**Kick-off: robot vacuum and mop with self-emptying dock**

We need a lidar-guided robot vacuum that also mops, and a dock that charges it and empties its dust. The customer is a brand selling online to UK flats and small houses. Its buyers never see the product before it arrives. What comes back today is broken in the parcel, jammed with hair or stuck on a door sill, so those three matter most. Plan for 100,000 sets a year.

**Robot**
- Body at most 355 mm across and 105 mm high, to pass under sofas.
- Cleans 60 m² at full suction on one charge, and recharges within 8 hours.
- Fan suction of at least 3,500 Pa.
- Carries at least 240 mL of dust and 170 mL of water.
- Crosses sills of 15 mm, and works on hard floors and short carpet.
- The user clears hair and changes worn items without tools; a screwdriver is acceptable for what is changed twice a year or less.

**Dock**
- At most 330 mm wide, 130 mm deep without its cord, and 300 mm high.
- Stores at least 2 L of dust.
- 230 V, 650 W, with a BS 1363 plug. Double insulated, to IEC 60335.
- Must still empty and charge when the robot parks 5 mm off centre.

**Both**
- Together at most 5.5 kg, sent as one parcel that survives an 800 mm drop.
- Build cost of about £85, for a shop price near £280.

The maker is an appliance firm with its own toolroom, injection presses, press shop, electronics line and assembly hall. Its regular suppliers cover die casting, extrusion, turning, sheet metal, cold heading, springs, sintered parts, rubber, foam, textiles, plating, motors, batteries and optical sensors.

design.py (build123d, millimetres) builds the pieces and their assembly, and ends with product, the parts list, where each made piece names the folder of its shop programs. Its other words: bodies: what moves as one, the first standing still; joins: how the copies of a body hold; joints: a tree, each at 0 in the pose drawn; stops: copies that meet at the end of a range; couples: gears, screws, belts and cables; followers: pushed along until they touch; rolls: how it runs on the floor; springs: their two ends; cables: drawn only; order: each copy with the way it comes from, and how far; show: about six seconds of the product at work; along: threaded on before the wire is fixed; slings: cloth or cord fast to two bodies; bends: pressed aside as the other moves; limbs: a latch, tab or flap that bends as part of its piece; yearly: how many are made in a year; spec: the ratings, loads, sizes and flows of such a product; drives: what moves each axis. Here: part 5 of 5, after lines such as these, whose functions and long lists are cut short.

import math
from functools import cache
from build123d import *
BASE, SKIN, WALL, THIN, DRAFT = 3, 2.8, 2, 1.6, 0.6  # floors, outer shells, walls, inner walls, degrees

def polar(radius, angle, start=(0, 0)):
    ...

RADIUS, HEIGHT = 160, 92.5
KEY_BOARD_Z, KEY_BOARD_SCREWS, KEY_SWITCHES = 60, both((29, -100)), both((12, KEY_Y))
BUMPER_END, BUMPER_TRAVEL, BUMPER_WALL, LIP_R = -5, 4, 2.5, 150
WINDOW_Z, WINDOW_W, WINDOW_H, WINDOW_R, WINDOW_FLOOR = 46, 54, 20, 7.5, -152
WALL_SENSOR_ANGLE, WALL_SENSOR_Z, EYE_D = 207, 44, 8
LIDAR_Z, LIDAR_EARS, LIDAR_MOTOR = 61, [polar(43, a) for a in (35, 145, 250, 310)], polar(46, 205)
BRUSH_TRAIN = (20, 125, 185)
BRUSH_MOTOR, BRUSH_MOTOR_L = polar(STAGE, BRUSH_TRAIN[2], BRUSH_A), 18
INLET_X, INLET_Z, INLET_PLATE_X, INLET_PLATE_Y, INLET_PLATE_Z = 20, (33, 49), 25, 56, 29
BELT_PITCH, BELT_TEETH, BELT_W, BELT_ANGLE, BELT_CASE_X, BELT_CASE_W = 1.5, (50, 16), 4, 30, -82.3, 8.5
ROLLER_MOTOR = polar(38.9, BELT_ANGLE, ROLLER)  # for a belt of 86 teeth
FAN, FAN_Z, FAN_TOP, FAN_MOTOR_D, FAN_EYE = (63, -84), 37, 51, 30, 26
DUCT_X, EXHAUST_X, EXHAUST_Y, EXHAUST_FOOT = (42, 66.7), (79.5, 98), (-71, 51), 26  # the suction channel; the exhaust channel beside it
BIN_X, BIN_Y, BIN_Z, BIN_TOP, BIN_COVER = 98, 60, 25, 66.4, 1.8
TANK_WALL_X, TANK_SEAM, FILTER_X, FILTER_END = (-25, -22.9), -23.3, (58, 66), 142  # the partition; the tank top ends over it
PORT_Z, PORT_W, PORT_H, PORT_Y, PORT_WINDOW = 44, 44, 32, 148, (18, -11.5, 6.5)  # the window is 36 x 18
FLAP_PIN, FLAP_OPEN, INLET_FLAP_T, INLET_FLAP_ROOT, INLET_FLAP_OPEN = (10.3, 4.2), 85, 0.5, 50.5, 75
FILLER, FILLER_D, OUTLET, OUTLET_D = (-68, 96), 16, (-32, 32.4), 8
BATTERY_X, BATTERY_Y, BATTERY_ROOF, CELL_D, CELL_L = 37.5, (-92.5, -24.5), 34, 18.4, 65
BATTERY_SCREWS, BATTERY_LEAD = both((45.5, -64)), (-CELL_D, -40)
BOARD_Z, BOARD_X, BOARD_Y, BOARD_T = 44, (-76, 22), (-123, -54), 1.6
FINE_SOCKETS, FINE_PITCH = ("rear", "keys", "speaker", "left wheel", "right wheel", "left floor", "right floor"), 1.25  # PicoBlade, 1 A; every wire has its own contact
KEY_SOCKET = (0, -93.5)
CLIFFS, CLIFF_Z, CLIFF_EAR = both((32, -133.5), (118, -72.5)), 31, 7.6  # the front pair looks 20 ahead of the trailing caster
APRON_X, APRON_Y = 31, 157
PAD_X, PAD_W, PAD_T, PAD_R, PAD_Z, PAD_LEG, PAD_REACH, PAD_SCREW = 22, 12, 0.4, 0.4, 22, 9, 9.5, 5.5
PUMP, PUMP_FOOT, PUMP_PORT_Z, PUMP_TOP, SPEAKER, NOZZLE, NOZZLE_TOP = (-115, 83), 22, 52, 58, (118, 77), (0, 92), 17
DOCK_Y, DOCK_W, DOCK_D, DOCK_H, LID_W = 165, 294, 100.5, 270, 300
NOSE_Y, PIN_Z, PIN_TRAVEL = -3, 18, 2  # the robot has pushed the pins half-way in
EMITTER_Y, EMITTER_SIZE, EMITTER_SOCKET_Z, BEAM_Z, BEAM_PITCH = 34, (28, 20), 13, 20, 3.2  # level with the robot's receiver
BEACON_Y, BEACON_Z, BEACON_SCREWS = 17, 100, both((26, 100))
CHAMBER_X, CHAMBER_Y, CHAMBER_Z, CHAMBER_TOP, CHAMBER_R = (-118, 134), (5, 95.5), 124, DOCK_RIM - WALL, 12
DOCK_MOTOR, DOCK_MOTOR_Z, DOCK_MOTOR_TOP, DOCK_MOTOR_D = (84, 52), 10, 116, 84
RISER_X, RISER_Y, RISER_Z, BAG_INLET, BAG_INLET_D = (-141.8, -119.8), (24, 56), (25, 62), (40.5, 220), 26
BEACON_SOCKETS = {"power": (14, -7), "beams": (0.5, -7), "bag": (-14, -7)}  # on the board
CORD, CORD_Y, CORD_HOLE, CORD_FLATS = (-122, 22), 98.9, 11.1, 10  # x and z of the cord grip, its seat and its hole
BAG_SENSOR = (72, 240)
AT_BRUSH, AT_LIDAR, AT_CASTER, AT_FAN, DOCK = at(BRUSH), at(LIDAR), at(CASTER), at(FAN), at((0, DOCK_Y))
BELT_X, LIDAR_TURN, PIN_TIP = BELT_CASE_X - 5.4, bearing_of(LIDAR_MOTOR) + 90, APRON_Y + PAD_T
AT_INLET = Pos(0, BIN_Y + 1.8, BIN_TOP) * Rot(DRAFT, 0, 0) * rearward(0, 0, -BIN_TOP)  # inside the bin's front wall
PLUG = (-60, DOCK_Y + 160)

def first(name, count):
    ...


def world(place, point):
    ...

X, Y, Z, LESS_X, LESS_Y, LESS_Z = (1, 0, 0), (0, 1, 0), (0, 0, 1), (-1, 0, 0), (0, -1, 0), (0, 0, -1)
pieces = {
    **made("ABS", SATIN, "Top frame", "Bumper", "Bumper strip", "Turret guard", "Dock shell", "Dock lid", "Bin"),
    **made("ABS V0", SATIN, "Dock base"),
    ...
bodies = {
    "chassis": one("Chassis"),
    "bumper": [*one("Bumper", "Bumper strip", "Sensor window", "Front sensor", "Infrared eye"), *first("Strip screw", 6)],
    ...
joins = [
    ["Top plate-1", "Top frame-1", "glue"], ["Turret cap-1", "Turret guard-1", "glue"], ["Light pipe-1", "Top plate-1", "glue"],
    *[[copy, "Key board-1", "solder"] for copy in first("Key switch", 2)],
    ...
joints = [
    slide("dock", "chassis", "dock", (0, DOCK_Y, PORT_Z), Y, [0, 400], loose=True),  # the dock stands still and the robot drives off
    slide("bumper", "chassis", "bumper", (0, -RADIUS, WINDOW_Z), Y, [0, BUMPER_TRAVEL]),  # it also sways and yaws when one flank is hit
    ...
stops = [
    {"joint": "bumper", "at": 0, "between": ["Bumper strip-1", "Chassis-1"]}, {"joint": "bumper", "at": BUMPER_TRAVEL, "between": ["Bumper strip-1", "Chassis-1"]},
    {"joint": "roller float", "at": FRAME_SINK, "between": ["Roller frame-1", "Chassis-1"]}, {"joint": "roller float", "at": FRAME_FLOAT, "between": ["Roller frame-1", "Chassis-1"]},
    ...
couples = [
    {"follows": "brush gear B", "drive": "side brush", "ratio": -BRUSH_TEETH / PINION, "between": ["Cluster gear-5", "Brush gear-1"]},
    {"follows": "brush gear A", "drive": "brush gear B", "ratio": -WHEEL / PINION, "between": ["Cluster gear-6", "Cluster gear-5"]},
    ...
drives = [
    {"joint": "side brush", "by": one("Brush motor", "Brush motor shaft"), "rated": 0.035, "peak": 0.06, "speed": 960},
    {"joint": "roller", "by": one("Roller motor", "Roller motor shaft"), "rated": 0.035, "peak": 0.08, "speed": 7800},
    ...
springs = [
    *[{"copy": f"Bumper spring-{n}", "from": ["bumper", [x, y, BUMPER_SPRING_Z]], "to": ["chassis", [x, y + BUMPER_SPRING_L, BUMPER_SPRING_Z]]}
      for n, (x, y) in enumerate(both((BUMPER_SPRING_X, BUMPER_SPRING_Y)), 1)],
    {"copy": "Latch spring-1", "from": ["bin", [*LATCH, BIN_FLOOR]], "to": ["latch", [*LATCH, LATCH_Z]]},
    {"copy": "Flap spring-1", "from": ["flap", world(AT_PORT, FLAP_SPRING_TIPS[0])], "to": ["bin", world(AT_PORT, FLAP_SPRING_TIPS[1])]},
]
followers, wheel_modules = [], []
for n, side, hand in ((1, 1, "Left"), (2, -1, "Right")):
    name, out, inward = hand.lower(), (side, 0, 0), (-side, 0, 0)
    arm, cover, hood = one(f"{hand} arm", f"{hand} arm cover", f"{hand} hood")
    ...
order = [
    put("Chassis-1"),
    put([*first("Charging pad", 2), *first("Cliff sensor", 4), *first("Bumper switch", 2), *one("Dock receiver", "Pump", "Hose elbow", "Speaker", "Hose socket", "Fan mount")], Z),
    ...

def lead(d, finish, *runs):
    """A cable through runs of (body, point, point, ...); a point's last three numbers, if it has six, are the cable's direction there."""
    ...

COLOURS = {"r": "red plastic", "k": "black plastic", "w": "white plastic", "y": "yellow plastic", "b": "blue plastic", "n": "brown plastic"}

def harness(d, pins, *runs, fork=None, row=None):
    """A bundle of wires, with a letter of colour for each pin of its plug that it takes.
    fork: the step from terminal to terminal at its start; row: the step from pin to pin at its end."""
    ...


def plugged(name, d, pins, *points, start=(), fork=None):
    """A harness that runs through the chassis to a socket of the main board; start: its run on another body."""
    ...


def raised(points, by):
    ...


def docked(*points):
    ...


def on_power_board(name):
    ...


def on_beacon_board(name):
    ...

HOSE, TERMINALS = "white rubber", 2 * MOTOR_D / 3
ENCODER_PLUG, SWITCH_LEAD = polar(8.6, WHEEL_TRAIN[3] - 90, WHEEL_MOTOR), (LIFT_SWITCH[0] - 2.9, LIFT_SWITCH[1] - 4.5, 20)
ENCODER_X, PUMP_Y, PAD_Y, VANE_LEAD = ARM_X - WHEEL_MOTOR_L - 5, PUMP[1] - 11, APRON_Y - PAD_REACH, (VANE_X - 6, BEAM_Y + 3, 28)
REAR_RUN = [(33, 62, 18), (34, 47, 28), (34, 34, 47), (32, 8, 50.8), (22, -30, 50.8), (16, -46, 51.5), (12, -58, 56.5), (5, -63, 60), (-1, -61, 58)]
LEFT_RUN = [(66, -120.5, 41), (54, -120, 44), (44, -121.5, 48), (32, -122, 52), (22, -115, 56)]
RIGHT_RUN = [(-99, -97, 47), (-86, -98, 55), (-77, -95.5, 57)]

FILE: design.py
# Rails: battery 14.4 V (12 to 16.8), 4 A, fused, behind the power latch; 5 V 2 A from the step-down converter; 3.3 V 0.8 A from the regulator behind it;
#   the dock's isolated 19 V 0.8 A, over the pins and pads to the charger (0.6 A, 16.7 V); 230 V 3 A, fused, over the dock's relay.
# Wheel motors, limited to 0.43 A: battery, an H-bridge each, "left wheel" and "right wheel" cables, with the Hall encoder and lift switch.
# Roller motor, limited to 1.2 A, and side brush, to 0.18 A: battery, a bridge with a shunt each, "roller" and "brush" cables.
# Fan, 1.7 A: battery, its own driver, "fan" cable with speed command and tacho. Pump, 0.2 A: 5 V, transistor, "pump" cable.
# Lidar, 0.25 A, and its motor, 0.3 A: switched 5 V, serial input and transistor, "lidar" cable. Speaker: 5 V amplifier, "speaker" cable.
# Sensors: switched 3.3 V, controller inputs. Cliff sensors and bumper switches: "left floor" and "right floor" cables; in the bumper: "front" and "wall".
# Charging pads and docking receiver: "rear" cable. Keys and lamp: "keys" cable. No brakes; the key, a lifted wheel or a cliff stops the drives.
# Dock motor, 2.8 A: 230 V, 16 A relay, "motor" cable. Beacon, its emitters and the bag sensor: the dock's 5 V, "beacon", "beams" and "bag" cables.
cables = [
    *plugged("battery", 1.6, "rwk", (*BATTERY_LEAD, BATTERY_ROOF + 4, *Z), (-23, -45, 48), (-34, -52, 57), (-43, -56, 58), fork=(3.96, 0, 0)),
    *plugged("roller", 1.4, "rk", (-31, 12, 51), (-20, -22, 51), (-17, -40, 51.5), (-24, -51.5, 55), (-31, -56.5, 57),
             start=("roller frame", (-42, *ROLLER_MOTOR, *X), (-34, 35, 45)), fork=(0, *polar(18.5, BELT_ANGLE))),
    *plugged("pump", 1, "rk", (*PUMP, PUMP_TOP, *Z), (-110, 77, 64), (-103, 63, 61), (-96.5, 51, 56), (-96, 10, 53), (-86, -10, 53), (-62, -20, 50), (-34, -22, 48),
             (-25.5, -35, 51), (-26, -46, 53.5), (-27, -53.5, 57.5), fork=(6, 6, 0)),
    # the leads of lidar and keys are plugged in while the top frame stands on edge beside the chassis, and then lie in loops
    *plugged("lidar", 0.9, "..rwk", (-6, -34, 55, *LESS_Z), (-2, -33, 47), (8, -30, 43), (21, -34, 43), (24, -48, 42), (20, -68, 40), (2, -80, 40), (-10, -66, 40),
             (-11, -51, 42), (-12.5, -48.5, 49), (-14, -54.5, 55), fork=(2, 0, 0)),
    *plugged("lidar", 0.9, "rk...", (*world(AT_LIDAR, (*LIDAR_MOTOR, 44.2)), *LESS_Z), (-38, -46, 39), (-42, -66, 39.5), (-36, -90, 40), (-22, -92, 40),
             (-17, -70, 40), (-16, -52, 41), (-16, -48.5, 48), (-18, -54.5, 55), fork=(*polar(TERMINALS, LIDAR_TURN + 90), 0)),
    *plugged("keys", 0.7, "wyrk", (KEY_SOCKET[0], KEY_SOCKET[1] + 5, KEY_BOARD_Z - 2, *Y), (-3, -76, 58), (-18, -68, 60), (-46, -76, 60), (-58, -92, 58), (-50, -108, 56),
             (-30, -113, 56), (-17, -117, 56), fork=(2, 0, 0)),
    *plugged("rear", 0.9, "..rwyk", (0, APRON_Y - WALL - 11, 19, *LESS_Y), (6, 133, 19), (20, 123, 17.5), (30, 108, 17), *REAR_RUN, fork=(2, 0, 0)),
    *plugged("rear", 1, "r.....", (PAD_X, PAD_Y, PAD_Z + 0.2, *LESS_Y), (24, 139, 20), (28, 126, 18.6), (30, 108, 18.7), *raised(REAR_RUN, 1.7)),
    *plugged("rear", 1, ".k....", (-PAD_X, PAD_Y, PAD_Z + 0.2, *LESS_Y), (-20, 137, 20), (2, 124, 15.3), (30, 108, 15.3), *raised(REAR_RUN, -1.7)),
    *plugged("speaker", 1, "rk", (SPEAKER[0] - 8, SPEAKER[1] - 8, 29, *Z), (105, 65, 35), (99, 59, 30), (92, 55, 23), (72, 54.5, 22), (50, 55, 24), (39, 46, 30),
             (37, 34, 47), (35, 8, 50.8), (25, -30, 50.8), (19, -49, 53), (13, -56.5, 57.5), fork=(3, -3, 0)),
    *plugged("left wheel", 0.8, "..yrkbn", (70, -22, 46), (56, -32, 42), (43, -49, 46), (30, -62, 55), (24, -70, 58), start=("left arm", (ENCODER_X, *ENCODER_PLUG, *LESS_X))),
    *plugged("right wheel", 0.8, "bnkry..", (-72, -24, 46), (-64, -33, 43), (-63, -47, 51), (-66, -60, 59), start=("right arm", (-ENCODER_X, *ENCODER_PLUG, *X))),
    *plugged("left wheel", 0.8, "wk.....", (*SWITCH_LEAD, *LESS_X), (76, -36, 23), (64, -40, 34), (44, -50, 42), (32, -63, 53), (25, -72, 57)),
    *plugged("right wheel", 0.8, ".....kw", (-SWITCH_LEAD[0], *SWITCH_LEAD[1:], *X), (-76, -36, 23), (-68, -41, 34), (-66, -49, 49), (-68, -60, 57.5)),
    *plugged("fan", 1, "rkyw", (FAN[0] - 34, FAN[1] - 1, FAN_Z + 9, *Z), (28, -85.3, 54), (23, -86, 59.5), fork=(0, 2, 0)),
    *plugged("brush", 1, "kr", (*world(AT_BRUSH, (*BRUSH_MOTOR, 59.7)), *Z), (-86, -74, 65.5), (-76, -79, 62), fork=(*polar(TERMINALS, BRUSH_TRAIN[2] + 90), 0)),
    *plugged("left floor", 0.7, "rkw......", (*CLIFFS[0], 36, *Z), (31.5, -130, 44), *raised(LEFT_RUN[3:], -1.8)),
    *plugged("left floor", 0.7, "...rky...", (*VANE_LEAD, *LESS_X), (76, -116.5, 31.5), *raised(LEFT_RUN, -1.8)[:3], *raised(LEFT_RUN, 1.8)[3:]),
    *plugged("left floor", 0.7, "......rkw", (*CLIFFS[1], 36, *Z), (110, -86, 40), (103, -95, 35), (88, -105, 34.5), (76, -116, 35), *LEFT_RUN),
    *plugged("right floor", 0.7, "rkw......", (*CLIFFS[2], 36, *Z), (-34, -129, 41), (-44, -120, 41), (-66, -118, 41), (-79, -113, 46), (-82, -103, 53), (-77, -98, 57)),
    *plugged("right floor", 0.7, "...rky...", (-VANE_LEAD[0], *VANE_LEAD[1:], *X), (-76, -114.5, 32), (-78, -112, 43), (-85, -105, 49), (-83, -98, 54), (-77, -95, 58.5)),
    *plugged("right floor", 0.7, "......rkw", (*CLIFFS[3], 36, *Z), (-112, -83, 43), *RIGHT_RUN),
    # the bumper's two leads come out through the valance with 50 or more to spare, and are plugged into the sensors before the bumper goes on
    *plugged("wall", 0.7, "rkw", (-121, -70, 49), (-108, -76, 57), (-103, -86, 63), (-90, -90, 64), (-86, -98, 61), (-95, -99, 56), (-96, -94, 50), (-86, -94, 47),
             (-81, -102, 51), (-77, -107, 57), start=("bumper", (*polar(RADIUS - 7.6, WALL_SENSOR_ANGLE), WALL_SENSOR_Z, *polar(-1, WALL_SENSOR_ANGLE), 0))),
    *plugged("front", 0.8, "wrk", (-8, -133, 46), (-22, -130, 49), (-32, -127, 55), (-25, -125, 62), (-4, -130, 62), (16, -130, 61), (20, -126, 55), (10, -122, 55),
             start=("bumper", (0, WINDOW_FLOOR + 7, WINDOW_Z, *Y))),
    # water: tank to pump, pump to nozzle
    lead(3.4, HOSE, ("chassis", (OUTLET[0], BIN_Y - 14.6, OUTLET[1], *LESS_Y), (-33, 37, 31), (-39, 34.5, 23.5), (-44, 42, 20), (-52, 50, 20),
                     (-68, 55.5, 23), (-88, 56.3, 28), (-99, 57, 38), (-106, 64, 49), (PUMP[0] + 3.5, PUMP_Y, PUMP_PORT_Z, *Y))),
    lead(3.4, HOSE, ("chassis", (PUMP[0] - 3.5, PUMP_Y, PUMP_PORT_Z, *LESS_Y), (-114, 63.5, 47), (-105, 63.5, 35), (-98, 56.5, 28.5), (-87, 56, 22),
                     (-62, 57, 16.5), (-42, 58.8, 17), (-29, 66, 17), (*polar(7, 225, NOZZLE), NOZZLE_TOP + 2.4, 1, 1, 0))),
    # dock
    lead(6, COLOURS["k"], ("dock", (*polar(20, -150, PLUG), 7, *polar(1, -150), 0), (-110, DOCK_Y + 132, 11),
                           *[(CORD[0], DOCK_Y + DOCK_D + y, CORD[1], *LESS_Y) for y in (6, -11)])),
    *harness(2.2, "bn", docked((CORD[0], DOCK_D - 11, CORD[1], *LESS_Y), (-119, 77, 24), (-105, 69, 31), (-84, 71, 35), *on_power_board("mains")), row=(7.92, 0, 0)),
    *harness(2.2, "bn", docked((DOCK_MOTOR[0], DOCK_MOTOR[1] + 36, 34, -0.3, 1, 0), (76, 93.5, 35), (62, 90, 44), (46, 76, 66), (43.4, 71, 94), (39, 69.2, 104.5),
                               (30, 69.5, 103), (0, 76, 84), (-64, 84, 44), *on_power_board("motor")), fork=(5, 0, 0), row=(7.92, 0, 0)),
    *[wire for x, pins, way, z in ((PAD_X, "r.", [(24, 20, 18), (32.5, 36, 24)], 64), (-PAD_X, ".k", [(-22, 36, 18), (-8, 50, 19), (20, 48, 19), (32.5, 46, 27)], 66))
      for wire in harness(1.6, pins, docked((x, NOSE_Y + 13, PIN_Z, *Y), *way, (33, 51, z - 12), (31.5, 59, z),
                                            (27, 66, z - 12), *on_power_board("pins")), row=(2.5, 0, 0))],
    *harness(0.9, "rkwy", docked((BEACON_SOCKETS["power"][0], BEACON_Y + BOARD_T + 0.2, BEACON_Z + BEACON_SOCKETS["power"][1], *Y), (15, 36, 91), (17, 56, 80), (19, 78, 56),
                                 *on_power_board("beacon")), fork=(-2, 0, 0), row=(2, 0, 0)),
    *harness(0.8, "wybk", docked((0, EMITTER_Y + BOARD_T + 0.2, EMITTER_SOCKET_Z, *Y), (4, 47, 12), (22, 46, 13), (34.5, 38, 26), (34, 34, 58), (22, 38, 80), (5, 34, 91),
                                 *on_beacon_board("beams")), fork=(-FINE_PITCH, 0, 0), row=(-FINE_PITCH, 0, 0)),
    *harness(0.8, "rkw", docked((CHAMBER_X[0] - 4.3, *BAG_SENSOR, *LESS_X), (-130, 72, 230), (-128, 70, 135), (-112, 62, 108), (-60, 44, 96),
                                (-20, 34, 93), *on_beacon_board("bag")), row=(-2, 0, 0)),
]

product = {
    "name": "Lidar robot vacuum and mop with self-emptying dock",
    "yearly": 100000,
    "pieces": pieces, "bodies": bodies, "joins": joins, "joints": joints, "stops": stops, "couples": couples, "followers": followers,
    "bends": [[copy, "Caster roller-1"] for copy in first("Tuft", 3)],
    "slings": [["Throat boot-1", "roller frame", "chassis"]],
    "limbs": [{"name": "inlet flap", "of": "Inlet flap-1", "box": [[-INLET_PLATE_X, INLET_PLATE_Z, -1], [INLET_PLATE_X, INLET_FLAP_ROOT, 1]],
               "at": world(AT_INLET, (0, INLET_FLAP_ROOT, INLET_FLAP_T)), "axis": list(X), "range": [0, INLET_FLAP_OPEN]}],
    "drives": drives, "springs": springs, "cables": cables, "order": order,
    "rolls": {"along": list(LESS_Y), "wheels": [["left wheel", "Tyre-1"], ["right wheel", "Tyre-2"], ["caster roll", "Caster roller-1"]]},
    "show": [
        {"move": {"flap": 80, "inlet flap": 60, "dock fan": 2160}, "seconds": 1},
        {"move": {"flap": 0, "lidar": 360}, "seconds": 0.6},
        {"move": {"roll": 20, "dock": 20, "left pin": -PIN_TRAVEL, "right pin": -PIN_TRAVEL, "caster swivel": 180}, "seconds": 0.5},
        {"move": {"roll": 300, "dock": 300, "lidar": 2160, "side brush": 1440, "roller": 2880, "fan": 3600}, "seconds": 2.5, "steady": True},
        {"move": {"bumper": BUMPER_TRAVEL, "roller float": 5}, "seconds": 0.4},
        {"move": {"bumper": 0, "roller float": 0, "dock lid": 80}, "seconds": 1},
    ],
    # robot and dock together; the volts and watts are the dock's, the robot runs on 14.4 V and 42 W
    # air passes the filter between the first two flows
    "spec": {"grams": 4900, "size": [None, None, DOCK_H], "volts": 230, "watts": 650,
             "flows": [{"of": "air", "in": [0, 34, 24], "out": [FILTER_X[0] - 4, 100, 46], "open": {"inlet flap": INLET_FLAP_OPEN}},
                       {"of": "air", "in": [FILTER_X[1] + 6, 100, 46], "out": [EXHAUST_X[1] - 5.5, EXHAUST_Y[1] - 3, 46]},
                       {"of": "air", "in": [0, 120, PORT_Z], "out": world(DOCK, (0, *BAG_INLET)), "open": {"flap": FLAP_OPEN}}]},
}
